Subject: Benchtop thickness planer with a helical cutter head

Hello,

We supply small joinery shops and keen amateurs who buy rough-sawn timber. They want a bench machine that planes boards to an even thickness without torn grain, and we would like you to design one. We expect to sell 4,000 a year and need an ex-works cost of about 380 euro.

It should take boards up to 300 mm wide and from 6 to 135 mm thick. We want 2.5 mm a pass in 150 mm softwood and 1 mm at full width in oak. The board should feed at 6 m/min or faster, with cutter marks no more than 1 mm apart. Users must be able to read the height setting to 0.25 mm, and return to an earlier thickness anywhere from 10 to 50 mm. No hand control should need more than 80 N.

Boards need support over at least 800 mm of length, with 100 N resting on either end. In use the machine may take up 1,050 mm front to back, 700 mm across and 600 mm in height. Between jobs it goes into a cupboard 600 mm deep. Two people lift it, so please keep it under 36 kg.

It runs from a 230 V, 10 A socket. Customers own extractors with 102 mm hoses and vacuums with 64 mm hoses, and both must fit. It bolts to the bench with M8 or M10 bolts.

The workshops are dusty and unheated, and the oak is often damp. Expect runs of 20 minutes and about 100 hours a year.

A thrown board must be stopped. The machine must not restart by itself after a power cut, nor run with the cutter uncovered. A hand leaning on the cutter's cover with 100 N must not reach the cutter. It has to meet the European safety and radio-interference rules for such machines.

Regards,
Purchasing

**Design reasoning**

**What the board asks of the machine**

Three loads set the main sizes:

- **Cutting:** 1 mm off 300 mm of oak at 7.5 m/min is 37.5 cm³ of wood a second. I plan on 1,800 W of input, which draws 1,800 / 230 = 7.8 A from the 10 A socket.
- **Feeding:** rubber rollers must grip the board, yet slip before the gears suffer.
- **Long boards:** 100 N at the end of a table, 460 mm from the cutter, tries to lever the table off its pivots.

**Which part moves, and what drives it**

| Choice | Taken | Weighed against it | Why the other loses |
|---|---|---|---|
| Height | Head rides on four columns over a fixed bed | Rising bed | Both tables would have to rise too, and 100 N × 460 mm = 46 N m would hang on the lift |
| Lift | Two leadscrews, joined by bevel gears | Four leadscrews | The columns already guide the head; two more screws, nuts and drives only add cost |
| Motor | Brushed series motor, 3.2 kg of field and armature | Induction motor, about 12 kg | Brings the estimated 31.7 kg to about 40 kg; 100 hours a year suits brushes |
| Feed | Geared from the cutter's motor | Its own gearmotor | Costs a second motor, and mark spacing would change whenever the cutter slows |

**A cutter that leaves no gap**

Thirty square carbide inserts sit in two helical rows. Each edge is 15 mm long and the next one starts 10.9 mm along, so neighbours overlap by 4.1 mm. Together they cover 331 mm. An M5 screw holds each insert against a 30 degree shoulder.

The cutting circle is 46 mm. The right-hand bearing has a 47 mm seat, so the whole cutter passes in through it. Pulleys of 22 and 44 mm bring 19,000 rpm down to 9,500.

**Feeding at a fixed pace**

Three gear stages (8:54, 10:60, 10:55) reduce the motor 223 times, to 85 rpm. One chain turns both 28 mm rollers: π × 0.028 m × 85 = 7.5 m/min. That is 7,500 / 9,500 = 0.79 mm for each turn of the cutter, at any motor speed.

The rollers hang 1.5 mm below the cut. The infeed roller can rise 4.5 mm, which leaves 3 mm for the cut. At 1.5 mm of lift three springs press with 163 N each. The fourth gives 370 N, where the chain's tight run lifts the outfeed roller. In the deepest cut the infeed springs reach 238 N each, which makes about 1,010 N in all. With a friction of 0.85 the rollers then slip at 1,010 N × 0.85 × 0.014 m = 12 N m. The gears rely on this: half the motor's input at 85 rpm would be 100 N m.

**Setting, holding and repeating a height**

The screws advance 1.6 mm a turn. Their helix angle is about 2 degrees, so the head stays where it is put. Eight marks on the crank's dial read 0.2 mm each. The price is 92 turns for the full 147 mm.

For planing, a lever turns a two-lobed cam that pushes blocks against all four columns. The arms spring by 0.4 mm, which I estimate gives 570 N a side. The cam ends 5 degrees past centre, so it stays shut.

A threaded rod on the head lands on a block on the base and repeats a thickness. A sprung half nut frees it for quick setting.

**Thrown boards, chips and hands**

Seventeen toothed pawls hang ahead of the infeed roller, 19 mm apart. They lean 16 degrees and wedge if the board comes back.

The chip guide covers the cutter with 24 mm of free height. Three vanes under it stand 0.3 mm above the chip floor, so a hand's load goes into the casting. Taking the guide off opens a safety switch and lets a latch hold the cutter while inserts are turned. With the dust hood off, the cutter lies 97 mm inside a 28 mm high opening, so an arm on the hood holds a second switch closed, in series with the first. A no-volt switch prevents a restart.

Through the 64 mm reducer a 102 mm hose would draw from a bore of only 59 mm. The reducer is therefore a push fit on a slight taper. It pulls out by hand and leaves a 97 mm mouth. Behind that the hood's tube narrows to 77 mm, which is still 1.7 times the reducer's area.

**Tables that fold**

Each table swings on two M6 pivots and rests on two bolts 22.5 mm further out. With 100 N at the tip, each 3 mm bracket sees 50 N × 230 mm / 116 mm³ = 99 MPa at its first screw hole. Disc springs hold a folded table by friction.

**Materials and processes at 4,000 a year**

| Pieces | Material | Process and what it asks |
|---|---|---|
| Base, carriage, gearbox, gear plate, crank, lock lever | Aluminium A380 | Die cast, for mass and for bosses at no extra cost; draft, walls of about 3 to 6 mm, machined seats |
| Bed plate, tables | Stainless 304, against damp oak | Bed laser cut and folded; tables drawn |
| Top cover | Steel DC01 | Drawn, then pierced |
| Lock brackets | Steel S355, 4 mm | Laser cut, formed in one stroke |
| Columns, cutter shaft | Steel C45 | Turned and ground; columns hard chromed |
| Leadscrews; nuts | Free-cutting steel; phosphor bronze | Turned from bar |
| Feed gears | 16MnCr5 | Hobbed, case hardened |
| Bevel gears | Steel C45 | Metal injection moulded; one shape serves four places |
| Pawls | Steel C45 | Blanked, hardened |
| Roller blocks, sliders, holders | Aluminium 6063-T6 | Sawn from extruded profile, so no casting tools |
| Motor housing, electrical box, switch panel | PA6-GF30 V0 | Moulded; flame retardant |
| Top caps with handles | PA6-GF30 | Moulded |
| Side covers, chip guide, dust hood | ABS | Moulded; even walls |
| Rollers | NBR on steel C45 | Vulcanised on the shaft |

Bought parts include the motor set, bearings, ribbed belt, 06B chain, inserts, switches, mains filter, spring washers and screws.

**Putting it together**

1. Fit bearings, leadscrews, cross shaft, columns and bed to the base. Pin the lower limit sleeve.
2. Build the head: cutter from the right, rollers and pawls from below, then motor, gearbox, belt, electrical box, chain, chip parts and lock.
3. Lower the head over the columns, wind its nuts onto the leadscrews and pin the upper sleeve.
4. Set the cutter parallel by turning a nut's flange, one hole at a time.
5. Fit caps, top cover, side covers, crank and tables. Test earth and switches.

**Check against the brief**

| Target | Verdict |
|---|---|
| Boards 300 mm wide, 6 to 135 mm thick | Met: 331 mm, 5 to 152 mm |
| 2.5 mm in softwood, 1 mm in wide oak | To be tested; the rollers allow 3 mm |
| Even thickness, no torn grain | To be tested in softwood and oak |
| Feed 6 m/min, marks 1 mm | Marks met: 0.79 mm. Feed is 7.5 m/min at 19,000 rpm; 6 m/min needs 15,200 rpm in the cut, still to be measured |
| Height read to 0.25 mm | Met: 0.2 mm marks |
| Repeat 10 to 50 mm | Met: 5 to 63 mm |
| Controls under 80 N | To be tested; lock lever estimated at 30 to 60 N |
| Support 800 mm | Met: 920 mm, with 5 mm gaps beside the bed |
| 100 N on either end | To be tested |
| 1,050 × 700 × 600 mm | Met: 920 × 617 × 515 mm, with the crank turned outward |
| Cupboard 600 mm deep | Met: about 490 mm, head raised and tables folded |
| 36 kg | To be weighed; estimated 31.7 kg |
| 230 V, 10 A | Met when running: 7.8 A. The starting surge is to be tested on a 10 A circuit; if it trips, a soft starter must be added |
| Hoses of 102 and 64 mm | Met: 64 mm on the reducer, 102 mm on the spigot with the reducer pulled out |
| M8 or M10 bench bolts | Met: 9 and 11 mm holes |
| Workshop, 20-minute runs, 100 hours a year | To be tested |
| Thrown boards; no restart | To be tested |
| No running uncovered | Met: chip guide and dust hood each hold a safety switch closed; the two are in series, so taking off either cuts the motor's supply. Not met while the cutter runs down: it needs a brake, or a lock that holds the covers until it stops |
| 100 N hand on the cover | To be tested; estimated to give 5.6 mm of the 24 |
| Safety and interference rules | To be tested |
| 380 euro | Not costed; one motor, two leadscrews and sawn profiles serve it |

Four weak spots remain, and all but the third must be mended before release. The cutter still runs down after a cover is taken off, so it needs the brake or lock named above. The crank must be wound gently onto the height stop, because more than about 10 N overloads the leadscrews' bearings. A user may well apply 80 N, so it needs thrust bearings to suit, or a crank that slips. The outfeed table folds only to 65 degrees while the hood is on, which the 490 mm includes. And the feed gears are safe only while the rollers can slip; against a jam the output shaft needs a slip clutch or shear pin that lets go just above 12 N m.

design.py (build123d, millimetres) builds the pieces and their assembly, and ends with product, the parts list, where each made piece names the folder of its shop programs. Its other words: bodies: what moves as one, the first standing still; joins: how the copies of a body hold; joints: a tree, each at 0 in the pose drawn; stops: copies that meet at the end of a range; couples: gears, screws, belts and cables; followers: pushed along until they touch; springs: their two ends; cables: drawn only; order: each copy with the way it comes from, and how far; show: about six seconds of the product at work; carries: the load of its use; yearly: how many are made in a year; spec: the ratings, loads, sizes and flows of such a product; turn: leaves its place by turning; tolerances: datums, sizes and fits that matter, by piece. Part 1 of 4:

FILE: design.py
"""Benchtop thickness planer, 330 mm, with a helical insert cutter."""
import math
from collections import namedtuple
from functools import cache

from build123d import *


DRAFT, CAST, SHELL = 1, 3.5, 2.5  # usual draft, die-cast wall, moulded wall
PITCH = {4: 0.7, 5: 0.8, 6: 1, 8: 1.25, 10: 1.5, 12: 1.75}  # ISO metric coarse threads; screws in metal get thread-locking compound
PILOT, INSERT_HOLE = 3.3, 5  # for tapping screws ST4.2, and for knurled brass inserts M4
SPRING_WASHERS = {5: (9.2, 1.8, 1.2), 6: (11.8, 2.5, 1.6)}  # DIN 127 B, under screws with a short grip or on plastic: outside, width of the section, thickness

# Base, bed and columns
BED, BED_W, BED_L, BED_T = 63, 333, 304, 1
DECK, FOOT_H, PLATFORM_X, PLATFORM_Y = 56, 29, 184, 149
GUIDE_L, GUIDE_T, GUIDE_SCREW = 216, 1.5, (177, 90)
COLUMN_X, COLUMN_Y, COLUMN_D, COLUMN_PLAY, COLUMN_SEAT, COLUMN_TOP = 220, 102, 20, 0.1, 70, 416
SPIGOT_D, BOSS_LOW = 14, 44  # the column's foot and its boss
BENCH_HOLES = [(215, 178, 11), (195, 178, 9)]  # for M10 and M8 bench bolts
STOCK = 0.5  # left on cast faces that are machined
# Tables
TABLE_W, TABLE_L, TABLE_T, TABLE_FLANGE, TABLE_REACH = 330, 303, 1.2, 16, 460
PIVOT_Y, PIVOT_Z, LUG_X, LUG_W = 164.5, 51, 165.4, 18.8
DISC_H, TABLE_LEAD = 0.8, 15  # the pivots' disc springs as fitted, and the slope of a table's inner edge
BRACKET_T, BRACKET_DROP, TABLE_SCREWS, TABLE_SPARE, REST_BOLT = 3, 11, (-65.5, -205.5), -109.5, (162, 187)
# Height drive
THICKNESS, THINNEST, THICKEST, LEAD = 30, 5, 152, 1.6
LEADSCREW_D, CROSS_Z, HOLDER_X, HOLDER_L, HOLDER_TOP, HOLDER_SCREW = 14, 22, 177.7, 28, 34, 16
BEVEL_TEETH, BEVEL_MODULE, BEVEL_TOE, BEVEL_BACK, BEVEL_HUB = 24, 1.5, 13, 19, 28  # from the cone's apex
FLAT, D_PLAY = 4.2, 0.1  # from the axis on 10 mm shafts, and the play of holes with a flat
PLATE_SCREW, PLATE_T = 20, 8  # bearing plates
CRANK_R, CRANK_ANGLE, DIAL_Z, KNOB_D, KNOB_Z, WAVE_H = 85, 225, 433, 62, 38, 0.8
CRANK_FLOOR, CRANK_RELIEF = 14.5, 0.4  # under the crank's screw, and under its hub, which seats on the leadscrew's end alone
# Covers
RIM_X, SLOT_X, CAP_Z, TOP, SIDE_Y, RECESS_X, COVER_SCREW = 186, 193.5, 401, 440, 127.7, 242, (217, 393)
TONGUE, TONGUE_TIP, TONGUE_NOSE, BARB = (55, 69), 223, 227, 1.5  # the side covers' snap tongues; the cover's play takes half the barb
TOP_T, TOP_HALF, TOP_LIP, TOP_SCREWS, TOP_SCREW_Z = 1, 186.1, 416, (-42, 78), 427
SCALE_X, SCALE_Y, SCALE_ZERO, SCALE_W = 200, -129.2, 151.5, 36
# Head: heights count from the cutting plane
UNDER, SPLIT, SHELF, WALL_TOP, BOSS_TOP, BEAM_LOW = 3, 42, 46, 53, 122, 92
FRONT, SIDE_X, SIDE_T, SIDE_TOP, HEAD_DRAFT = 120, 167.5, 6, 90, 0.75
CUT_R, BODY_R, INSERT, INSERT_T, CLEARANCE = 23, 22, 15, 2.5, 25  # cutter
ROW, INSERT_PITCH, TWIST, GULLET = 15, 21.8, 10, 12  # inserts in each of two rows
BEVEL, SHOULDER_H, RELIEF = 30, 1.7, 0.8  # an insert's flank, the shoulder that backs it, and the room behind its spare edge
INDEX_X, INDEX_D, INDEX_T, NOTCHES, LATCH_PIVOT, LATCH_T, LATCH_SWING = -184, 26, 2.5, 12, (20, 45.5), 2, 10  # cutter latch
BEARING_X, PULLEY_X, PULLEY_W, MOTOR_PULLEY_D, CUTTER_PULLEY_D = 168, 187, 14, 22, 44
ROLLER_Y, ROLLER_Z, ROLLER_D, ROLLER_CORE, ROLLER_L, LIFTS = 48.5, 12.5, 28, 18, 328, (4.5, 2.5)  # the infeed roller rises by the cut, the outfeed roller only to the planed face
BLOCK_W, BLOCK_H, BLOCK_X, BLOCK_SCREW, SPRING_X, SPRING_SEAT, SPRING_FIT = 20, 24.5, 165.5, 16, 175.5, 19.5, 27.5
CHAIN_X, CHAIN_PITCH, LINKS, SPROCKET_TEETH, SPROCKET_T, SPROCKET_FLAT = -191.5, 9.525, 42, 10, 5, 4.5  # ISO 606 06B
MOTOR_Y, MOTOR_Z, MOTOR_RIM, MOTOR_END, BRUSH_X = -48, 99, -17, 160, 140
FIELD_X, FIELD_L, FIELD_D, FIELD_SCREW, GEAR_FACE, GEAR_FLOOR = 55, 55, 86, 37, -25, -53
Stage = namedtuple("Stage", "module pinion wheel")
STAGES, SHIFT, TIP_CUT = [Stage(0.7, 8, 54), Stage(0.8, 10, 60), Stage(1, 10, 55)], 0.4, 0.15  # 223 to 1 in all; the pinions' tips are shortened to keep a land
MOUNTS, MOUNT_X = [(-70, 75), (-12, 75)], 167.9  # motor and electrical box on the side walls
GEARBOX_SCREWS, DOWELS = [(-47, -44), (-47, 44), (47, 44)], [(-49.5, -36.5), (49.5, 36.5)]
DOWEL_D, DOWEL_L = 4, 20  # the dowels set both gearbox and motor housing to the gear plate
FOOT_SCREWS, DRIVER_SCREWS, EARTH = [(-75, -80), (-75, -58)], [(-159.5, -72), (-91.5, -72)], (-110, -102)
FILTER_SCREW, FILTER_SIZE = (-98, -102), (32, 20, 25)  # mains filter
NUT_SCREW, EAR_X, GUIDE_EAR, HOOD_EAR, EAR_SLOT = 14, 176.5, 85, 104, 7.5
COMB_SCREWS, COMB_Z = (-140, -47, 47, 140), 14.5
PAWLS, PAWL_PITCH, PAWL_T, PAWL_PIVOT, PAWL_DROP, PAWL_LEAN, PAWL_SWING = 17, 19, 4, (-99, 27), 2, 16, 40  # against kickback
PORT_X, PORT_Y, PORT_Z, PORT_D, REDUCED_D, DUCT_H = 202, 204, 56, 102, 64, 33  # for hoses of 102 and 64 mm
LEG_X, LEG_LOW, LEG_TOE, LEG_BACK, EAR_WEB = 166, 12, 6, 160, 146  # the hood's legs, and how far back they and the ears' webs run
VANES, VANE_PITCH, VANE_T, VANE_GAP, VANE_Y = 3, 84, 1.9, 0.3, (6, 22, 118)  # under the chip guide: their gap to the chip floor, and where root and foot begin and both end
PANEL_TILT, PANEL_DEEP, PANEL_H, PANEL_SCREWS = 13, 10, 105, [(-160, 97), (-46, 97)]
HOOK_X, HOOK_T, HOOK_H, HOOK_LOW, HOOK_PLAY = (-142.5, -47.5), 1.9, 10, 35, 0.4  # the panel's foot hooks into the shelf, behind the carriage's front wall
HOOK_SLOT, HOOK_SLOT_W, HOOK_LEAD = (-114, -106), 3, (4.5, 2)  # the slots for these hooks, and their lead-in
SWITCH, SWITCH_EAR, PROTECTOR, ROCKER, CORD = (-123, 64), 23, (-63, 66), (-63, 39), (-135, 115)
SAFETY, SAFETY_Y = (-100, 88), 4.87  # the switch that the chip guide holds closed, and the wall that it sits behind
HOOD_SAFETY, HOOD_SAFETY_Y = (-144, 90), 4.44  # the same for the dust hood's switch
SAFETIES = [(SAFETY, SAFETY_Y), (HOOD_SAFETY, HOOD_SAFETY_Y)]
# Head lock
LOCK_Y, LOCK_FLOOR, CAM_X, ROD_Z, ROD_END, SLIDER_TOP, LEVER_Z = 30, 143, -26, 171, 178.5, 164, 183
CAM_R, CAM_E, CAM_OPEN, SWING, CAM_WALL, CAM_FOOT = 10, 6, 55, 60, 34, 47
LOCK_LIFT = CAM_E * (math.cos(math.radians(CAM_OPEN - SWING)) - math.cos(math.radians(CAM_OPEN)))
LOCK_ARM, LOCK_T, LOCK_SCREW_X, SLIDER_SCREW, SLIDER_PIN, MEMBER_SCREW = 139, 4, 195, 10.5, 186, 9
LEVER_H, LEVER_PIN, LEVER_PINCH, PINCH_FACE = 16, 20, -30, 15.5  # the pinch screw's tip bears on the shaft's flat, and its head stays clear of this face
SQUEEZE = 0.4  # how far the lock's arms spring when the lever is home
# Cut gauge, height stop, pointer
GAUGE_Z, GAUGE_FRONT, GAUGE_SCREWS = (6, 45), 140, [(-26, 25), (97, 13), (97, 38)]
PROBE, PROBE_TOP, NEEDLE_PIVOT, DEEPEST = (14, -128), 27, (2, 28.5), 3
STOP, STOP_Z, STOP_SCREWS, BUTTON_Z, BUTTON_PUSH, ROD_L = (173, -137), (10, 33), [(170.5, 41), (180, 41)], 20, 2, 92
BUTTON_TILT = 12  # the button points upward, so that the rod's thrust keeps it shut
STOP_TIE = (180.5, 8.5)  # a bolt from behind the wall holds the stop holder's heel
ANVIL_H, ANVIL_SCREW, ANVIL_SWING, POINTER_SCREWS = 8, (182, -119), 51, [(177, 65), (177, 76)]

UP, DOWN, RIGHT, LEFT, BACK, FORE = (0, 0, 1), (0, 0, -1), (1, 0, 0), (-1, 0, 0), (0, 1, 0), (0, -1, 0)
SIDES, AXIS = (-1, 1), [(0, 0)]
Key = namedtuple("Key", "width length floor at")
Hole = namedtuple("Hole", "at along d depth kind", defaults=[""])  # kind: tap, ream or flat (a flat floor)


# ---------------------------------------------------------------- features
def tan(degrees):
    return math.tan(math.radians(degrees))


def polar(r, degrees, x=0, y=0):
    return x + r * math.cos(math.radians(degrees)), y + r * math.sin(math.radians(degrees))


def bearing_of(a, b):
    return math.degrees(math.atan2(b[1] - a[1], b[0] - a[0]))


def rect(x0, x1, y0, y1, r=0):
    return [(x0, y0, r), (x1, y0, r), (x1, y1, r), (x0, y1, r)]


def flip(points, sx=1, sy=1):
    return [(sx * x, sy * y, *r) for x, y, *r in points]


def across(points):
    """A half outline and its mirror image in x."""
    return points + flip(points, -1)[::-1]


def corners(x, y):
    return [(sx * x, sy * y) for sx in SIDES for sy in SIDES]


def outline(points, grow=0):
    """A face through corners (x, y) or (x, y, radius), its edges moved outward by grow."""
    at = [Vector(*p[:2]) for p in points]
    sense = math.copysign(1, sum(a.cross(b).Z for a, b in zip(at, at[1:] + at[:1])))
    rounds = []
    for a, b, c, (_, _, *r) in zip(at[-1:] + at, at, at[1:] + at[:1], points):
        u, v = (b - a).normalized(), (c - b).normalized()
        b += Vector(u.Y + v.Y, -u.X - v.X) * (sense * grow / (1 + u.dot(v)))
        r = max(r[0] + grow * sense * math.copysign(1, u.cross(v).Z), 0.3) if any(r) else 0
        leg = r * tan(u.get_angle(v) / 2)
        rounds.append((b - u * leg, b + (v - u).normalized() * (math.hypot(r, leg) - r), b + v * leg) if r else (b,))
    edges = []
    for this, following in zip(rounds, rounds[1:] + rounds[:1]):
        if len(this) > 1:
            edges.append(Edge.make_three_point_arc(*this))
        edges.append(Edge.make_line(this[-1], following[0]))
    return Face(Wire(edges))


def blend(sections, on=Plane.XY, mode=Mode.ADD):
    """Straight walls from section to section: (z, corners, grow)."""
    loft([on.offset(z) * outline(points, grow) for z, points, grow in sections], ruled=True, mode=mode)


def pad(points, z0, z1, draft=0, grow=0, on=Plane.XY, mode=Mode.ADD):
    """An outline extruded from z0 to z1, narrowing by the draft."""
    if draft:
        blend([(z0, points, grow), (z1, points, grow - abs(z1 - z0) * tan(draft))], on, mode)
    else:
        extrude(on.offset(z0) * outline(points, grow), z1 - z0, on.z_dir, mode=mode)


def pocket(*args, **words):
    pad(*args, **words, mode=Mode.SUBTRACT)


def trim(*args, **words):
    pad(*args, **words, mode=Mode.INTERSECT)


def peg(d, z0, z1, draft, on):
    r0, r1 = d / 2, d / 2 - abs(z1 - z0) * tan(draft)
    start = on.offset(min(z0, z1))
    return Solid.make_cone(*(r0, r1)[::1 if z1 > z0 else -1], abs(z1 - z0), start) if draft else Solid.make_cylinder(r0, abs(z1 - z0), start)


def post(spots, d, z0, z1, draft=0, on=Plane.XY, mode=Mode.ADD):
    """Round bosses, d across at z0, narrowing by the draft toward z1."""
    add([peg(d, z0, z1, draft, on.shift_origin(on.from_local_coords(spot))) for spot in spots], mode=mode)


def bore(*args, **words):
    post(*args, **words, mode=Mode.SUBTRACT)


def drill(holes):
    """Drilled, reamed and tapped holes; a tap's drill goes three pitches deeper than its thread."""
    add([peg(h.d, -0.5, h.depth, 0, Plane(h.at, z_dir=h.along)) for h in holes], mode=Mode.SUBTRACT)
    if tapped := [h for h in holes if h.kind == "tap"]:
        add([peg(round(h.d - PITCH[h.d], 1), 0, h.depth + 3 * PITCH[h.d], 0, Plane(h.at, z_dir=h.along)) for h in tapped], mode=Mode.SUBTRACT)


def leads(holes):
    """Tapered cores in a die casting, where holes are drilled and tapped afterwards."""
    return [peg(h.d - PITCH[h.d] - 0.3, -STOCK, h.depth + 1, 1.5, Plane(h.at, z_dir=h.along)) for h in holes]


def spin(profile, on=Plane.XY, mode=Mode.ADD):
    """A profile (radius, z) revolved about the plane's normal."""
    revolve(on * (Plane.XZ * outline(profile)), Axis(on.origin, on.z_dir), mode=mode)


def stepped(start, *steps, edge=0.5):
    """The profile of a shaft from start: (diameter, where it ends) for each step, both ends chamfered."""
    points = [p for (d, end), begin in zip(steps, [start] + [z for _, z in steps]) for p in ((d / 2, begin), (d / 2, end))]
    (first, _), (last, end) = points[0], points[-1]
    return [(0, start), (first - edge, start), (first, start + edge), *points[1:-1], (last, end - edge), (last - edge, end), (0, end)]


def folded(line, t, r):
    """The section of a sheet, t thick, bent along a centre line with inside radius r."""
    at, left, right = [Vector(p) for p in line], [], []
    ways = [(b - a).normalized() for a, b in zip(at, at[1:])]
    for p, u, v in zip(at, ways[:1] + ways, ways + ways[-1:]):
        n, turn = Vector(-u.Y - v.Y, u.X + v.X) * (t / 2 / (1 + u.dot(v))), u.cross(v).Z
        radii = (0, 0) if abs(turn) < 1e-9 else (r, r + t) if turn > 0 else (r + t, r)
        left.append((p.X + n.X, p.Y + n.Y, radii[0]))
        right.append((p.X - n.X, p.Y - n.Y, radii[1]))
    return left + right[::-1]


def d_hole(d, flat, z0, z1, draft=0, angle=0):
    """A hole for a shaft with a flat, widening by the draft toward z1."""
    with BuildPart() as pin:
        post(AXIS, d + D_PLAY, z0, z1, -draft)
        pocket(rect(flat + D_PLAY, flat + d, -d, d), z0, z1, draft)
    add(Rot(Z=angle) * pin.part, mode=Mode.SUBTRACT)


def flats(cuts):
    """Flats on the +x side of a shaft: (distance from the axis, from z, to z)."""
    for flat, z0, z1 in cuts:
        pocket(rect(flat, flat + 10, -10, 10), z0, z1)


def turned(profile, holes=(), cuts=()):
    with BuildPart() as shaft:
        spin(profile)
        flats(cuts)
        if holes:
            drill(holes)
    return shaft.part


def end_taps(profile, d, depth, ends=(0, -1)):
    return [Hole((0, 0, profile[k][1]), DOWN if k else UP, d, depth, "tap") for k in ends]


def plate(points, t, holes=(), drilled=()):
    """A flat piece or a length of profile, with cut holes (x, y, d) and drilled ones."""
    with BuildPart() as piece:
        pad(points, 0, t)
        for x, y, d in holes:
            bore([(x, y)], d, 0, t)
        if drilled:
            drill(drilled)
    return piece.part


def keyseat(key, on=Plane.YZ):
    """The seat of a parallel key of DIN 6885 in a shaft along z."""
    pocket(rect(-key.width / 2, key.width / 2, key.at - key.length / 2 - 0.01, key.at + key.length / 2 + 0.01, key.width / 2 - 0.01), key.floor, key.floor + 2 * key.width, on=on)


def keyway(key, z0, z1):
    pocket(rect(0, key.floor + key.width + 0.2, -key.width / 2 - 0.01, key.width / 2 + 0.01), z0, z1)


def machined(blank, holes):
    with BuildPart() as piece:
        add(blank)
        drill(holes)
    return piece.part


# ---------------------------------------------------------------- base, bed, columns
PLINTH = across([(234, -136, 9), (269, -101, 9), (269, 101, 9), (234, 136, 9)])
FOOT = [(154, 100), (154, 197, 9), (230, 197, 12), (268, 100)]
LEADSCREWS = [(s * COLUMN_X, 0) for s in SIDES]
COLUMNS = corners(COLUMN_X, COLUMN_Y)
GUIDE_HOLES = [Hole((x, y, BED - BED_T), DOWN, 5, 13, "tap") for x, y in corners(*GUIDE_SCREW)]
PLATE_HOLES = [Hole((x, y, DECK), DOWN, 5, 12, "tap") for x, y in corners(COLUMN_X, PLATE_SCREW)]
HOLDER_HOLES = [Hole((x, y, HOLDER_TOP), UP, 5, 12, "tap") for x, y in corners(HOLDER_X, HOLDER_SCREW)]
REST_HOLES = [Hole((x, y, FOOT_H), DOWN, 6, 14, "tap") for x, y in corners(*REST_BOLT)]
PIVOT_HOLES = [Hole((x, y, PIVOT_Z), (-math.copysign(1, x), 0, 0), 6.2, LUG_W + 1) for x, y in corners(LUG_X + LUG_W, PIVOT_Y)]
ANVIL_HOLE, ANVIL_SEAT = Hole((*ANVIL_SCREW, DECK), DOWN, 5, 12, "tap"), Hole((*ANVIL_SCREW, DECK), DOWN, 6.1, 1, "flat")  # the seat leaves the stop block's wave washer half pressed; it is drawn flat
ANVIL_ARM, ANVIL_WAY = math.dist(STOP, ANVIL_SCREW), bearing_of(STOP, ANVIL_SCREW)
BASE_HOLES = [*GUIDE_HOLES, *PLATE_HOLES, *HOLDER_HOLES, *REST_HOLES, *PIVOT_HOLES, ANVIL_HOLE, ANVIL_SEAT, *[Hole((x, y, COLUMN_SEAT), DOWN, SPIGOT_D, 29, "ream") for x, y in COLUMNS]]
BASE_SEAT = (21.99, 6)  # bearing 6900


def base_body(wall):
    with BuildPart() as body:
        pad(rect(LUG_X, LUG_X + LUG_W, 144.5, 178, 4), 0, 62, DRAFT, -wall)  # table lug
        trim([(130, -9), (190, -9), (178, 44), (177, 58.2, 12), (130, 58.2)], 160, 190, grow=-wall, on=Plane.YZ)
        pad([(170, 120), (170, 160), (183, 160), (183, 134, 14), (215, 134), (215, 120)], 0, 50 - wall, DRAFT, -wall)
        blend([(0, FOOT, -wall), (FOOT_H - 4, FOOT, -wall - 0.5), (FOOT_H - wall, FOOT, -4.5 - wall / 9)])
        mirror(about=Plane.XZ)
        mirror(about=Plane.YZ)
        blend([(0, PLINTH, -wall), (42, PLINTH, -wall - 0.8), (DECK - wall, PLINTH, -wall * 0.75 - 5)])
        pad(rect(-180, 180, -PLATFORM_Y, PLATFORM_Y), 0, DECK - wall, DRAFT, -wall)
        platform = across([(165.5, -PLATFORM_Y), (165.5, -111), (PLATFORM_X + 1, -111), (PLATFORM_X + 1, 111), (165.5, 111), (165.5, PLATFORM_Y)])
        pad(platform, 0, BED - BED_T + STOCK * (not wall) - wall, DRAFT, -wall)
    return body.part


@cache
def base_casting():
    roof = DECK - 1
    with BuildPart() as base:
        add(base_body(0))
        add(base_body(CAST), mode=Mode.SUBTRACT)
        for x in (-120, -60, 0, 60, 120):  # ribs
            pad(rect(x - 1.7, x + 1.7, -146.5, 146.5), BED - 3, 34, DRAFT)
        for y in (-100, -45, 45, 100):
            pad(rect(-181.5, 181.5, y - 1.7, y + 1.7), BED - 3, 34, DRAFT)
        for x, y in corners(221, 45):
            pad(rect(x - 44, x + 44, y - 1.7, y + 1.7), roof - 2, 34, DRAFT)
        post(COLUMNS, 26, roof, COLUMN_SEAT, 2)
        post(COLUMNS, 23, roof, BOSS_LOW, 2)
        bore(COLUMNS, SPIGOT_D - 0.6, COLUMN_SEAT, BOSS_LOW, 1.5)
        post(LEADSCREWS, 31, roof, 47, 2)
        bore(LEADSCREWS, 19.4, DECK, 47, 2)
        post([h.at[:2] for h in GUIDE_HOLES], 11, BED - 3, 50, 2)
        post([h.at[:2] for h in (*PLATE_HOLES, ANVIL_HOLE)], 11, roof, 45, 2)
        post([h.at[:2] for h in HOLDER_HOLES], 11.5, BED - 3, HOLDER_TOP, 2)
        post([polar(8.45, ANVIL_WAY + 90, *STOP)], 5, DECK - 3, DECK + 5.5, DRAFT)  # locates the stop block under the rod
        post(corners(*REST_BOLT), 13, FOOT_H - 2, 16, 2)
        bore([h.at[:2] for h in HOLDER_HOLES], 6.5, BED, 52.5, 3)
        add(leads([h for h in BASE_HOLES if h.kind == "tap"]), mode=Mode.SUBTRACT)
        for x, y, d in BENCH_HOLES:
            post(corners(x, y), d + 6, FOOT_H - 2, 0, DRAFT)
            bore(corners(x, y), d + 1, FOOT_H, 0, DRAFT)
        for s in SIDES:
            blend([(5, flip(rect(267, 279, -52, 52), s), 0), (9, flip(rect(267, 278.8, -51.8, 51.8), s), 0), (30, flip(rect(267, 269.5, -50, 50), s), 0)])  # lifting ledge
            pocket(flip(rect(269.3, 290, -46, 46), s), 9.5, 31, -DRAFT)
            pocket(across([(88, -1), (78, 5)]), s * 255, s * 285, on=Plane.YZ)
            for t in SIDES:  # stops and slots for the side cover's tongues
                pad(flip(rect(TONGUE_TIP - 3.5, TONGUE_TIP + 0.5, *TONGUE), s, t), DECK - 1, DECK + 3, 2)
                pocket(flip(rect(TONGUE_TIP + 0.2, TONGUE_NOSE + 1, *TONGUE), s, t), DECK - CAST - 1, DECK + 3, -2, 0.2)
    return base.part


def make_base():
    with BuildPart() as base:
        add(base_casting())
        pocket(rect(-190, 190, -155, 155), BED - BED_T, BED)
        bore(LEADSCREWS, BASE_SEAT[0], DECK - BASE_SEAT[1], DECK)
        drill(BASE_HOLES)
    return base.part

def make_bed_plate():
    y, z = (BED_L - BED_T) / 2, BED_T / 2
    with BuildPart() as bed:
        pad(folded([(-y, -3.5), (-y, z), (y, z), (y, -3.5)], BED_T, BED_T), -BED_W / 2, BED_W / 2, on=Plane.YZ)
        pad(rect(-PLATFORM_X, PLATFORM_X, -GUIDE_L / 2, GUIDE_L / 2, 2), 0, BED_T)
        bore(corners(*GUIDE_SCREW), 5.5, 0, BED_T)
    return bed.part


def make_bed_clamp():
    x, y = GUIDE_SCREW
    return plate(across([(GUIDE_L / 2 - 12, BED_W / 2 - x, 3), (GUIDE_L / 2, -6, 2), (GUIDE_L / 2, PLATFORM_X - x, 2)]), GUIDE_T, [(s * y, 0, 5.5) for s in SIDES])

COLUMN = stepped(BOSS_LOW + 1 - COLUMN_SEAT, (SPIGOT_D - 0.02, 0), (COLUMN_D - COLUMN_PLAY, COLUMN_TOP - COLUMN_SEAT))
COLUMN_HOLES = end_taps(COLUMN, 6, 16)


def make_column():
    return turned(COLUMN, COLUMN_HOLES)


ANVIL = [(-6, 6, 5.5), (-6, -6, 3), (-2, -16, 2), (4, -16, 2), (4, -6, 2), (ANVIL_ARM + 6, -6, 5.5), (ANVIL_ARM + 6, 6, 5.5)]
ANVIL_HOLES = [Hole((0, 0, ANVIL_H), DOWN, 5, ANVIL_H + 1, "tap"), Hole((ANVIL_ARM, 0, ANVIL_H), DOWN, 6.1, ANVIL_H + 1)]


def make_stop_block():
    """The height stop lands on its bolt; a finger on its tab swings it aside, against a wave washer's friction."""
    return plate(ANVIL, ANVIL_H, drilled=ANVIL_HOLES)


# ---------------------------------------------------------------- tables, about their pivot
TABLE_TOP, TABLE_FRONT = BED - PIVOT_Z, PIVOT_Y - TABLE_REACH
TABLE_BACK, BRACKET_X = TABLE_FRONT + TABLE_L, TABLE_W / 2 - TABLE_T - BRACKET_T
TABLE_FLUTES = [*[rect(x - 10, x + 10, -274, -15, 6) for x in (-131, 131)], *[rect(x - 10, x + 10, -165, -15, 6) for x in (-91, 0, 91)], rect(-101, 101, -272, -173, 6)]
TABLE_HOLES = [Hole((s * TABLE_W / 2, y, 2), (-s, 0, 0), 7 if y == TABLE_SPARE else 5.5, 2) for s in SIDES for y in (*TABLE_SCREWS, TABLE_SPARE)]


def table_body(t, low=TABLE_TOP - TABLE_FLANGE):
    """The form of the table's outer face, or with t of its inner face."""
    with BuildPart() as body:
        pad(rect(-TABLE_W / 2, TABLE_W / 2, TABLE_FRONT, TABLE_BACK + 30, 13), low, TABLE_TOP - t, grow=-t)
        knee, run = -t * tan(TABLE_LEAD / 2), TABLE_BACK + 40  # the inner edge is turned down, so that a board rides up onto it
        pocket([(-20, 20), (-20, TABLE_TOP - t), (knee, TABLE_TOP - t, 10 - t), (knee + run, TABLE_TOP - t - run * tan(TABLE_LEAD)), (knee + run, 20)], -TABLE_W, TABLE_W, on=Plane.YZ)
        fillet([e for f in body.faces() if abs(f.normal_at().Z) < 0.01 for e in f.edges() if e.bounding_box().min.Z > low + 0.1], 3 * TABLE_T - t)
        for flute in TABLE_FLUTES:
            pocket(flute, TABLE_TOP - t, TABLE_TOP - t - 0.8, 65, t * tan(12.5))
    return body.part


def make_table():
    with BuildPart() as table:
        add(table_body(0))
        add(table_body(TABLE_T), mode=Mode.SUBTRACT)
        pocket([(TABLE_BACK + 40, 20), (TABLE_BACK, 20), (TABLE_BACK, 6.3), (0, 8), (-17, 8), (-17, -9), (TABLE_BACK + 40, -9)], -TABLE_W, TABLE_W, on=Plane.YZ)
        pocket(across([(151, -6), (144, 3, 4)]), 200, 300, on=Plane.XZ)
        drill(TABLE_HOLES)
    return table.part


def make_table_bracket():
    return plate([(8, 8, 7), (-216, 8, 3), (-216, -4, 3), (-40, -BRACKET_DROP), (8, -BRACKET_DROP, 9)], BRACKET_T, [(0, 0, 6.2), *[(y, 2, 5.5) for y in (*TABLE_SCREWS, TABLE_SPARE)]])


# ---------------------------------------------------------------- height drive
BUSH_Z = 417
NUT_FLANGE, SLEEVE_L = 4, 12
NUT_LOW, NUT_HIGH = BED + THINNEST + BEAM_LOW - NUT_FLANGE, BED + THICKEST + BOSS_TOP  # the nut's faces at the ends of its travel
THREAD_Z = (NUT_LOW + 5, BUSH_Z - 1)  # its upper end keeps the bush in the cap
LEADSCREW_FOOT = (CROSS_Z + BEVEL_TOE + 0.5, (9.99, DECK), (LEADSCREW_D, NUT_LOW), (11.5, THREAD_Z[0]), (LEADSCREW_D, THREAD_Z[1]))
RIGHT_LEADSCREW = stepped(*LEADSCREW_FOOT, (11.95, DIAL_Z), (9.95, TOP + 12))
LEFT_LEADSCREW = stepped(*LEADSCREW_FOOT, (11.95, BUSH_Z + 10))
LEADSCREW_FLATS = [(FLAT, CROSS_Z + BEVEL_TOE, CROSS_Z + BEVEL_HUB + 0.3), (FLAT, TOP - CRANK_RELIEF, TOP + 13)]
CROSS_SHAFT = stepped(-COLUMN_X + BEVEL_TOE + 0.1, (9.95, -HOLDER_X + HOLDER_L / 2 + 0.2), (8, -HOLDER_X + HOLDER_L / 2 + 1.5), (9.95, COLUMN_X + BEVEL_HUB - 0.1))
CROSS_FLATS = [(FLAT, -COLUMN_X + BEVEL_TOE, -COLUMN_X + BEVEL_HUB), (FLAT, COLUMN_X + BEVEL_TOE, COLUMN_X + BEVEL_HUB)]
HOLDER = across([(6, -9, 3), (9, -5, 3), (9, 7, 1), (23, 7, 1), (23, HOLDER_TOP - CROSS_Z, 1)])
HOLDER_BORES = [Hole((0, 0, HOLDER_L), DOWN, 10, HOLDER_L + 1, "ream"), *[Hole((s * HOLDER_SCREW, 12, HOLDER_L / 2), FORE, 5.5, 6) for s in SIDES]]
NUT = [(LEADSCREW_D / 2, -NUT_FLANGE), (18, -NUT_FLANGE), (18, 0), (9.98, 0), (9.98, BOSS_TOP - BEAM_LOW - 0.5), (9.48, BOSS_TOP - BEAM_LOW), (LEADSCREW_D / 2, BOSS_TOP - BEAM_LOW)]
NUT_HOLES = [Hole((*polar(NUT_SCREW, 30 * k), -NUT_FLANGE), UP, 4.5, NUT_FLANGE + 1) for k in range(12)]  # turning a nut by one hole tilts the cutter by 0.13, to set it parallel
SLEEVE = [(LEADSCREW_D / 2 + 0.1, -SLEEVE_L / 2), (9, -SLEEVE_L / 2), (9, SLEEVE_L / 2), (LEADSCREW_D / 2 + 0.1, SLEEVE_L / 2)]
SLEEVE_HOLES = [Hole((9, 0, 0), LEFT, 4, 19)]
PIN_HOLES = [Hole((LEADSCREW_D / 2, 0, z), LEFT, 4, LEADSCREW_D + 1) for z in (NUT_LOW - SLEEVE_L / 2, NUT_HIGH + SLEEVE_L / 2)]


def make_right_leadscrew():
    return turned(RIGHT_LEADSCREW, end_taps(RIGHT_LEADSCREW, 5, 12) + PIN_HOLES, LEADSCREW_FLATS)


def make_left_leadscrew():
    return turned(LEFT_LEADSCREW, end_taps(LEFT_LEADSCREW, 5, 12, [0]), LEADSCREW_FLATS[:1])


def make_cross_shaft():
    return turned(CROSS_SHAFT, end_taps(CROSS_SHAFT, 5, 12), CROSS_FLATS)


def make_leadscrew_nut():
    return turned(NUT, NUT_HOLES)


def make_limit_sleeve():
    """Pinned to the crank's leadscrew, so that the force at an end stop stays between screw and nut."""
    return turned(SLEEVE, SLEEVE_HOLES)


def make_shaft_holder():
    return plate(HOLDER, HOLDER_L, drilled=HOLDER_BORES)


def make_bearing_plate():
    return plate(rect(-17, 17, -32, 32, 8), PLATE_T, [(0, 0, 18), *[(0, s * PLATE_SCREW, 6) for s in SIDES]])


def make_bevel_gear():
    pitch, base = math.pi / 4, math.asin(math.sin(math.pi / 4) * math.cos(math.radians(20)))
    module = math.atan(2 * math.sin(pitch) / BEVEL_TEETH)  # as an angle at the apex

    def unwound(cone):
        return math.acos(math.cos(cone) / math.cos(base)) / math.sin(base) - math.acos(math.tan(base) / math.tan(cone)) if cone > base else 0

    flank = [(math.tan(cone), 0.9 * 90 / BEVEL_TEETH + math.degrees(unwound(pitch) - unwound(cone))) for cone in (pitch - 1.25 * module, pitch, pitch + module)]
    tooth = [(r, -a) for r, a in flank] + flank[::-1]
    with BuildPart() as gear:
        blend([(z, [polar(r * z, a + k * 360 / BEVEL_TEETH) for k in range(BEVEL_TEETH) for r, a in tooth], 0) for z in (BEVEL_TOE, BEVEL_BACK)])
        post(AXIS, BEVEL_MODULE * (BEVEL_TEETH + 2), BEVEL_BACK, BEVEL_TOE, 2, mode=Mode.INTERSECT)
        post(AXIS, 14.2, BEVEL_BACK, BEVEL_HUB, 1.3)
        for end in (BEVEL_TOE, BEVEL_HUB):
            d_hole(10, FLAT, BEVEL_BACK, end, 0.55)
    return gear.part


CRANK_HOLES = [Hole((CRANK_R, 0, KNOB_Z), DOWN, 6, 17, "tap")]


def crank_casting():
    plan = [(-11.5, -11.5, 11), (CRANK_R + 9.5, -9, 8.5), (CRANK_R + 9.5, 9, 8.5), (-11.5, 11.5, 11)]
    under, over = [(-15, 8), (13, 8), (CRANK_R - 11, 24), (100, 24)], [(100, KNOB_Z), (CRANK_R - 11, KNOB_Z), (22, 21), (-15, 21)]
    with BuildPart() as arm:
        pad(plan, 8, KNOB_Z + 1, DRAFT)
        trim(under + over, -15, 15, on=Plane.XZ)
    with BuildPart() as hollow:
        pad(rect(12, CRANK_R - 7.5, -6.5, 6.5, 3), 7, KNOB_Z, 2)
        trim([(-15, 0), (100, 0), *[(x, z - 4) for x, z in over]], -15, 15, on=Plane.XZ)
    with BuildPart() as crank:
        add(arm.part)
        add(hollow.part, mode=Mode.SUBTRACT)
        pocket(rect(6, 31, -4.5, 4.5, 2), 1, -0.8, 25, 0.4, on=Plane((22, 0, 21), x_dir=(CRANK_R - 33, 0, KNOB_Z - 21), z_dir=(21 - KNOB_Z, 0, CRANK_R - 33)))
        post(AXIS, 21, 8, 0, 2)
        bore(AXIS, 13.5, 21, CRANK_FLOOR, 3)
        d_hole(10, FLAT, 12, 0, 0.6)
        bore(AXIS, 5.5, 12, CRANK_FLOOR)
        bore([(CRANK_R, 0)], 4.8, KNOB_Z, 24, 1.5)
    return crank.part


def make_crank():
    return machined(crank_casting(), CRANK_HOLES)


def make_knob():
    r = KNOB_D / 2
    with BuildPart() as knob:
        spin([(4.1, 0.3), (6.8, 0.3), (7.3, 21), (11.3, 22), (11.8, 34), (17, 33.5), (r - 4.3, 27, 8), (r - 3.8, 10), (r, 10), (r - 0.35, 30, 13), (16, 37), (9, 37), (8.6, 24.8), (4.3, 24.8)])
        bore([polar(r + 4, 45 * k + 20) for k in range(8)], 11, 9, 36, -DRAFT)
    return knob.part


def make_dial():
    h = TOP - WAVE_H - DIAL_Z
    with BuildPart() as dial:
        spin([(5.05, 0), (8, 0), (8.3, h - 2.5), (11, h - 2.5), (18, 1.3), (18.1, 0), (20.5, 0), (20.4, 3), (12, h), (5.15, h)])
        for k in range(round(LEAD / 0.2)):  # one tick for 0.2 mm
            pocket([(12.5, h + 1), (12.5, h - 0.8), (21, 2.1), (21, h + 1)], -0.5, 0.5, on=Plane.XZ.rotated((0, 0, 45 * k)))
    return dial.part


# ---------------------------------------------------------------- covers
COVER_PLAN = [(170, -SIDE_Y - 0.3), (233, -126.9, 6), (249, -111, 6), (261, 0, 950), (249, 111, 6), (233, 126.9, 6), (170, SIDE_Y + 0.3)]
COVER_EDGE = rect(-140, 140, DECK, CAP_Z - 0.5)
COVER_RIM, SCREW_Y = [(RIM_X, 386), (SLOT_X, 370), (SLOT_X, 20)], 127.25  # the covers' open side, and their face under the screws


def cover_holes(side):
    return [Hole((side * COVER_SCREW[0], s * SCREW_Y, COVER_SCREW[1]), (0, -s, 0), 5, 3.5) for s in SIDES]


def cover_body(wall):
    with BuildPart() as body:
        pad(COVER_PLAN, DECK - 8, CAP_Z + 2, grow=-wall)
        for s in SIDES:  # sunk panels, each with a raised field
            pocket(flip([(135, 328), (50, 296, 3), (50, 166, 5), (135, 131)], s), RECESS_X - wall, 258, -40, wall * tan(25), on=Plane.YZ)
            pad(flip([(100, 299), (65, 285), (65, 171), (100, 158)], s), RECESS_X - wall, RECESS_X - wall + 1.5, 20, 0.5 - wall * tan(35), on=Plane.YZ)
        pocket(across([(8, 174), (14, 183), (14, 380)]), 252.3 - wall, 258, -25, wall * tan(32), on=Plane.YZ)
        pocket(across([(56, 369, 4), (73, 415)]), RECESS_X - wall, 258, -40, wall * tan(25), on=Plane.YZ)  # room for the fingers
        pad(across([(29, DECK - 14), (20, 117, 5)]), 264 - wall, 250 - wall, -35, -wall * tan(27), on=Plane.YZ)
    return body.part


@cache
def cover_moulding(side):
    with BuildPart() as cord_hook:
        pad(rect(144.5, 148, 305, 390), SLOT_X, 240, 0.6, on=Plane.YZ)
        post([(198, 347)], 72, -150, -140, on=Plane.XZ, mode=Mode.INTERSECT)
    with BuildPart() as tongues:  # snap into the base, so that the cover pulls off sideways once its screws are out
        for s in SIDES:
            pad(flip(rect(*TONGUE, DECK - 3, DECK + 3.1), s), 253, TONGUE_TIP, 0.5, on=Plane.YZ)
        edge = [(x, DECK + (x - RIM_X) * tan(0.5)) for x in (TONGUE_NOSE + BARB, 253)]
        trim([(TONGUE_TIP, DECK + 0.8), (TONGUE_NOSE, DECK - BARB), *edge, (253, DECK + 4), (TONGUE_TIP, DECK + 4)], -80, 80, on=Plane.XZ)
    with BuildPart() as cover:
        add(cover_body(0))
        add(cover_body(SHELL), mode=Mode.SUBTRACT)
        trim(COVER_EDGE, RIM_X, 266, 0.5, on=Plane.YZ)
        pocket([*COVER_RIM, (RIM_X, 20)], -140, 140, on=Plane.XZ)
        add([cord_hook.part, tongues.part])
        pad(rect(126, 146, 324, 370), SLOT_X, SLOT_X + 3, DRAFT, on=Plane.YZ)
        for z in (326, 340, 354, 368):
            pad(rect(125.8, 134, z - 1.3, z + 1.3), 196, 232, 0.6, on=Plane.YZ)
            pad(rect(141.5, 145.5, z - 1, z + 1), 196, 222, 0.6, on=Plane.YZ)
        if side > 0:  # seat for the scale
            pad(rect(SCALE_Y - 0.11, -125.4, 135, 336), SLOT_X, 237.5, DRAFT, on=Plane.YZ)
    return cover.part if side > 0 else cover.part.mirror(Plane.YZ)


def make_side_cover(side):
    return machined(cover_moulding(side), cover_holes(side))


TICKS = [*[(17 - (9 if mm % 10 == 0 else 7 if mm % 5 == 0 else 5), 17, mm) for mm in range(THICKEST + 1)],
         *[(19, 19 + (12 if k % 8 == 0 else 8 if k % 4 == 0 else 5), k * 25.4 / 8) for k in range(49)]]  # millimetres and eighths of an inch


def scale_blank():
    return plate(rect(0, SCALE_W, -13, 181, 1), 1)


def make_scale():
    with BuildPart() as strip:
        add(scale_blank())
        extrude([Pos(0, 0, 1) * outline(rect(x0, x1, y - 0.1, y + 0.1)) for x0, x1, y in TICKS], 0.3, DOWN, mode=Mode.SUBTRACT)
    return strip.part


HAND_HOLE = rect(RECESS_X, 268, -50, 50, 3)


def cap_holes(side):
    return [*[Hole((side * COVER_SCREW[0], s * 122, COVER_SCREW[1]), (0, -s, 0), INSERT_HOLE, 5) for s in SIDES],
            *[Hole((side * TOP_HALF, y, TOP_SCREW_Z), (side, 0, 0), 4.5, 4) for y in TOP_SCREWS]]


def cap_body(wall):
    plan = [(160, -SIDE_Y - 0.3), (233, -126.9, 9), (249, -111, 9), (253, -60), (253, 60), (249, 111, 9), (233, 126.9, 9), (160, SIDE_Y + 0.3)]
    crown = [(160, -114), (204, -114), (204, -84, 13), (245.5, -84), (245.5, 84), (204, 84, 13), (204, 114), (160, 114)]
    with BuildPart() as body:
        blend([(CAP_Z, plan, -wall), (422 - wall / 4, plan, -wall - 0.4), (430 - wall, plan, -5 - wall / 2)])
        pad(crown, 429 - wall, TOP - wall, 15, -wall * 0.77)
        trim(rect(RIM_X, 300, -140, 140), CAP_Z, TOP + 1, 0.7, -wall)
        pocket([(223, -48), (260, -36), (260, 36), (223, 48)], DIAL_Z - 1 - wall, TOP + 1, -30, wall * 0.6)
        bore([(COLUMN_X, 0)], 46 + 1.6 * wall, DIAL_Z - 1 - wall, TOP + 1, -15)
        pocket(HAND_HOLE, CAP_Z, TOP + 1, -DRAFT, wall)
    return body.part


@cache
def cap_moulding(side):
    wall, spots = 3, COLUMNS[2:]
    with BuildPart() as handle:
        pad([(246, -77), (275, -62, 6), (281, -53, 6), (281, 53, 6), (275, 62, 6), (246, 77)], CAP_Z, 430, DRAFT)
        pocket(HAND_HOLE, CAP_Z, TOP + 1, -DRAFT)
        for k in range(6):
            pocket(rect(270.8, 278.2, -50 + 17 * k, -35 + 17 * k, 1), 430, CAP_Z + SHELL, DRAFT)
    with BuildPart() as cap:
        add(cap_body(0))
        add(handle.part)
        add(cap_body(wall), mode=Mode.SUBTRACT)
        post(spots, 27, 428, COLUMN_TOP - 8, DRAFT)
        bore(spots, COLUMN_D + 0.3, COLUMN_TOP - 8, COLUMN_TOP, DRAFT)
        bore(spots, 20, COLUMN_TOP + 4, 431, -2)
        bore(spots, 6.6, COLUMN_TOP, COLUMN_TOP + 4, -DRAFT)
        post([(COLUMN_X, 0)], 22.5, 430, BUSH_Z, DRAFT)
        bore([(COLUMN_X, 0)], 15.95, BUSH_Z, BUSH_Z + 12)
        if side > 0:
            bore([(COLUMN_X, 0)], 12.6, BUSH_Z, DIAL_Z)
            pocket(rect(189, 194, -0.5, 0.5), TOP - 0.5, TOP)  # the dial is read at this tick
        for s in SIDES:  # the handle's ends are hollow; tabs for the side cover's screws
            pocket(flip([(243, 52.5), (277, 52.5), (273, 59.7), (243, 75)], 1, s), CAP_Z, 430 - wall, DRAFT)
            tab = [(COVER_SCREW[0] + x, y) for x, y in across([(4.5, 122), (4.5, 124.8), (7, 124.8), (7, 117.4)])]
            with BuildPart():
                pad(flip(tab, 1, s), 427.5, COVER_SCREW[1] - 5, 0.55)
                pocket(flip([(126, 422), (122.3, 428), (126, 428)], s), RIM_X, 240, on=Plane.YZ)
    return cap.part if side > 0 else cap.part.mirror(Plane.YZ)


def make_cap(side):
    return machined(cap_moulding(side), cap_holes(side))


TOP_HOLES = [Hole((s * TOP_HALF, y, TOP_SCREW_Z), (-s, 0, 0), 4.5, 2) for s in SIDES for y in TOP_SCREWS]


def top_body(t, low=TOP_LIP):
    """The form of the top cover's outer face, or with t of its inner face."""
    with BuildPart() as body:
        pad([(-79, low - t), (-79, 425), (-64, TOP), (102, TOP), (117, 425), (117, low - t)], t - TOP_HALF, TOP_HALF - t, grow=-t, on=Plane.YZ)
        fillet([e for e in body.edges() if e.center().Z > low + 0.1], 4 - t)
        pad(rect(-154, 154, -44, 88, 30), TOP - t, TOP - t + 4, 65, -t * tan(12.5))
        pocket(rect(-125, 125, -15, 59, 12), TOP - t + 4, TOP - t, 65, t * tan(12.5))
        pad([(-15, 3), (15, 3), (15, 17), (27, 17), (0, 38), (-27, 17), (-15, 17)], TOP - t, TOP - t + 0.7, 65, -t * tan(12.5))  # feed arrow
    return body.part


def make_top_cover():
    with BuildPart() as cover:
        add(top_body(0))
        add(top_body(TOP_T), mode=Mode.SUBTRACT)
        drill(TOP_HOLES)
    return cover.part


# ---------------------------------------------------------------- carriage
CUTTER = (0, CUT_R)
ROLLERS = [(s * ROLLER_Y, ROLLER_Z) for s in SIDES]
OUTPUT = (14, 0)  # gear shafts about the motor's axis
CENTRES = [m * (pinion + wheel) / 2 for m, pinion, wheel in STAGES]
SECOND = polar(CENTRES[2], 210, *OUTPUT)
FIRST = polar(CENTRES[0], bearing_of((0, 0), SECOND) - math.degrees(math.acos((CENTRES[0] ** 2 + math.hypot(*SECOND) ** 2 - CENTRES[1] ** 2) / (2 * CENTRES[0] * math.hypot(*SECOND)))))
DRIVE = (MOTOR_Y + OUTPUT[0], MOTOR_Z + OUTPUT[1])
BEARING_SEATS = {1: (46.98, 14, 49.5, 1.85, 186.5), -1: (32.02, 9.5, 33.7, 1.3, 181)}  # 6303 and the floating 6002: bore, room up to the DIN 472 groove, the groove and its width, boss face
SPRING_ROOF, SPRING_BORE = UNDER + SPRING_SEAT + SPRING_FIT, 12.6
SNOUT_SEAT, LATCH_BOSS = 22.2, INDEX_X + 9.8
BLOCK_HOLES = [Hole((x, y + s * BLOCK_SCREW, UNDER), UP, 5, 11, "tap") for x, y in corners(SPRING_X + 0.5, ROLLER_Y) for s in SIDES]
NUT_TAPS = [Hole((x, y, BEAM_LOW), UP, 4, 10, "tap") for x, y in corners(COLUMN_X, NUT_SCREW)]

MEMBER_HOLES = [Hole((x, LOCK_Y + y, LOCK_FLOOR), DOWN, 5, 14, "tap") for x, y in corners(COLUMN_X, MEMBER_SCREW)]
GUIDE_EARS, HOOD_EARS = ([Hole((s * EAR_X, y, WALL_TOP), DOWN, 5, 14, "tap") for s in SIDES] for y in (GUIDE_EAR, HOOD_EAR))
FOOT_HOLES = [Hole((x, y, SHELF), DOWN, 6, 14, "tap") for x, y in FOOT_SCREWS]
SHELF_HOLES = [Hole((x, y, SHELF), DOWN, 4, 11, "tap") for x, y in (*DRIVER_SCREWS, EARTH, FILTER_SCREW)]

GAUGE_HOLES, STOP_HOLES, POINTER_HOLES = ([Hole((x, -FRONT, z), BACK, 4, depth, "tap") for x, z in spots] for spots, depth in ((GAUGE_SCREWS, 6.5), (STOP_SCREWS, 10), (POINTER_SCREWS, 8)))
COMB_HOLES = [Hole((x, -FRONT, COMB_Z), BACK, 5.5, 7) for x in COMB_SCREWS]
TIE_HOLE = Hole((STOP_TIE[0], -FRONT, STOP_TIE[1]), BACK, 4.5, 7)
TOP_TAPS = [*MEMBER_HOLES, *GUIDE_EARS, *HOOD_EARS, *FOOT_HOLES, *SHELF_HOLES]
LATCH_HOLE = Hole((LATCH_BOSS, *LATCH_PIVOT), RIGHT, 5, 7.5, "tap")
COLUMN_CORE, TOWER_CORE = 62, LOCK_FLOOR - 13  # how high the cores from below reach
MOUNT_FACE = SIDE_X + SIDE_T - (MOUNTS[0][1] - SPLIT) * tan(HEAD_DRAFT) + 0.05
MOUNT_HOLES = [Hole((s * MOUNT_FACE, y, z), (-s, 0, 0), 4.5, 6) for s in SIDES for y, z in MOUNTS]
CARRIAGE_HOLES = [*[Hole((x, y, BOSS_TOP), DOWN, COLUMN_D, BOSS_TOP - UNDER + 1, "ream") for x, y in COLUMNS],
                  *[Hole((x, y, BEAM_LOW), UP, 20, BOSS_TOP - BEAM_LOW + 1, "ream") for x, y in LEADSCREWS],
                  *[Hole((x, y, SPRING_ROOF - 3), UP, SPRING_BORE, 3, "flat") for x, y in corners(SPRING_X, ROLLER_Y)],
                  *BLOCK_HOLES, *NUT_TAPS, *TOP_TAPS, *GAUGE_HOLES, *STOP_HOLES, *POINTER_HOLES, *COMB_HOLES, *MOUNT_HOLES, TIE_HOLE, LATCH_HOLE]


def web(points, high, low=UNDER):
    """A wall of the carriage, drafted both ways from the parting."""
    pad(points, SPLIT, high, HEAD_DRAFT)
    pad(points, SPLIT, low, HEAD_DRAFT)


def rail(x, y):
    """The plan of the front or rear wall, from x to the column's boss."""
    return flip([(x, abs(y)), (197 - 1.6 * (abs(y) - FRONT), abs(y)), (211.5, 110.8), (208.5, 106.2), (195, 114), (x, 114)], 1, math.copysign(1, y))


@cache
def carriage_casting():
    outer = SIDE_X + SIDE_T
    with BuildPart() as carriage:
        web(rect(SIDE_X, outer, -119, 119), WALL_TOP)
        pad(rect(SIDE_X, outer, -119, 4), SPLIT, SIDE_TOP, HEAD_DRAFT)
        web(rail(-1, -122), SHELF)
        pad(rail(SIDE_X, -122), SPLIT, 102, HEAD_DRAFT)
        for x, end in ((-1, UNDER), (SIDE_X, WALL_TOP), (188, 102)):
            pad(rail(x, FRONT), SPLIT, end, HEAD_DRAFT)
        for end in (UNDER, BOSS_TOP):
            post(COLUMNS[2:], 30, SPLIT, end, HEAD_DRAFT)
        with BuildPart(mode=Mode.PRIVATE) as arch:  # carries the nut and the lock
            pad(rect(COLUMN_X - 3, COLUMN_X + 3, -90, 90), SPLIT, BOSS_TOP, HEAD_DRAFT)
            pocket(across([(83, SPLIT - 1), (81, BEAM_LOW, 6)]), 210, 230, on=Plane.YZ)
        add(arch.part)
        post([(COLUMN_X, 0)], 28, BEAM_LOW, BOSS_TOP, DRAFT)
        post([h.at[:2] for h in NUT_TAPS[2:]], 9.5, BEAM_LOW, BOSS_TOP, DRAFT)
        post([h.at[:2] for h in MEMBER_HOLES[2:]], 11.5, BEAM_LOW, LOCK_FLOOR, HEAD_DRAFT)
        for end in (39.5, WALL_TOP):
            post([(EAR_X, GUIDE_EAR), (EAR_X, HOOD_EAR)], 11.5, SPLIT, end, DRAFT)
        for (y, _), lift in zip(ROLLERS, LIFTS):  # guides for the roller blocks and their springs
            on = Plane.YZ.shift_origin((0, y, 0))
            pad(across([(21.5, UNDER), (21.5, 18.5), (14.5, 19.5), (14, 35.5), (10.5, 35.5), (10, WALL_TOP - 0.2)]), outer - 1, 183.5, 0.6, on=on)
            pocket(across([(BLOCK_W / 2 + 0.2, 0), (BLOCK_W / 2 + 0.2, UNDER + BLOCK_H + lift)]), SIDE_X, 184, -0.6, on=on)
            pocket(rect(-6.8, 6.8, ROLLER_Z, SPRING_ROOF - 3), SPRING_X - 6.4, 184, -0.6, on=on)
        bore([(COLUMN_X, 0)], 19, BOSS_TOP, BEAM_LOW, 1.2)
        bore([(COLUMN_X, -NUT_SCREW)], 4, BOSS_TOP, BOSS_TOP - 13, 2)
        bore([h.at[:2] for h in MEMBER_HOLES[2:]], 6.5, BEAM_LOW, TOWER_CORE, 1.5)
        mirror(about=Plane.YZ)
        for end in (UNDER, BOSS_TOP):
            bore(COLUMNS, 19.2, end, COLUMN_CORE, 0.8)
        pad([(-116, SPLIT), (4, SPLIT), (3.4, 72.9), (-39.2, SHELF), (-116, SHELF)], -169, 169, on=Plane.YZ)  # motor shelf and cutter roof
        blend([(SPLIT, rect(-SIDE_X, SIDE_X, -39, 8), 0), (69.2, rect(0.4 - SIDE_X, SIDE_X - 0.4, 4, 8), 0)], mode=Mode.SUBTRACT)
        pad([(-29.5, 50), (-28.7, UNDER + 0.5), (-25.7, UNDER + 0.5), (-25, 53)], -169, 169, on=Plane.YZ)  # deflectors keep the chips off both rollers
        pad([(19, SPLIT), (19.7, 38), (25, 33), (25.5, UNDER + 0.5), (28.5, UNDER + 0.5), (29, SPLIT - 4, 2), (116, SPLIT - 4), (116, SPLIT)], -169, 169, on=Plane.YZ)  # with the chip floor
        (front, back), (long, deep) = HOOK_SLOT, HOOK_LEAD
        for x in HOOK_X:  # slots for the switch panel's hooks
            sides = (x - HOOK_SLOT_W / 2, x + HOOK_SLOT_W / 2)
            blend([(SPLIT, rect(*sides, front, back), 0), (SHELF - deep, rect(*sides, front, back), 0.1), (SHELF, rect(*sides, front - long, back), 0.2)], mode=Mode.SUBTRACT)
        post(FOOT_SCREWS, 13, SPLIT + 1, 33, 2)
        post([h.at[:2] for h in SHELF_HOLES], 9.5, SPLIT + 1, 36, 2)
        add(leads(TOP_TAPS + BLOCK_HOLES + NUT_TAPS), mode=Mode.SUBTRACT)
        pad(rect(-28, 28, 9.5, 18.5), outer - 1, 183, 0.6, on=Plane.YZ)  # ties the large bearing's boss to the guides
        for s, (d, *_, face) in BEARING_SEATS.items():
            post([CUTTER], d + 8.6, s * (SIDE_X + 0.55), s * face, DRAFT, Plane.YZ)
            bore([CUTTER], d - 0.8, s * face, s * 166, DRAFT, Plane.YZ)
        bore([(MOTOR_Y, MOTOR_Z)], 36, 160, 180, on=Plane.YZ)
        post([LATCH_PIVOT], 11, -SIDE_X - 1, LATCH_BOSS, DRAFT, Plane.YZ)
        pad(rect(-outer, -SIDE_X, DRIVE[0] - 17.5, DRIVE[0] + 17.5), SIDE_TOP, DRIVE[1] + 4, HEAD_DRAFT, (SPLIT - SIDE_TOP) * tan(HEAD_DRAFT))  # cradles the gearbox's snout against the chain's pull
        bore([DRIVE], SNOUT_SEAT, -180, -160, on=Plane.YZ)
        pocket(across([(SNOUT_SEAT / 2, 0), (SNOUT_SEAT / 2 + 0.2, 5)]), -180, -160, on=Plane.YZ.shift_origin((0, *DRIVE)))
        pocket(rect(-230, 230, -125, -FRONT), 0, 110)
        pocket(rect(160, 190, -20, 20), -9, -3.3)
    return carriage.part


def make_carriage():
    with BuildPart() as carriage:
        add(carriage_casting())
        for s, (d, width, groove, wide, face) in BEARING_SEATS.items():
            bore([CUTTER], d, s * 166.5, s * face, on=Plane.YZ)
            bore([CUTTER], groove, s * (BEARING_X + width), s * (BEARING_X + width + wide), on=Plane.YZ)
        drill(CARRIAGE_HOLES)
    return carriage.part


# ---------------------------------------------------------------- kickback pawls
PAWL_X, PAWL_SLOT, PAWL_ROD = [PAWL_PITCH * (k - PAWLS // 2) for k in range(PAWLS)], PAWL_T + 1, stepped(-BED_W / 2, (6, BED_W / 2))
COMB_L, COMB_FACE, COMB_FRONT, COMB_LOW, COMB_TOP = 324, PAWL_PIVOT[0] - 9, PAWL_PIVOT[0] + 6, 7, 34
COMB_BAR_HOLES = [Hole((COMB_FACE, COMB_Z, COMB_L / 2 + x), LEFT, 5, 7, "tap") for x in COMB_SCREWS]
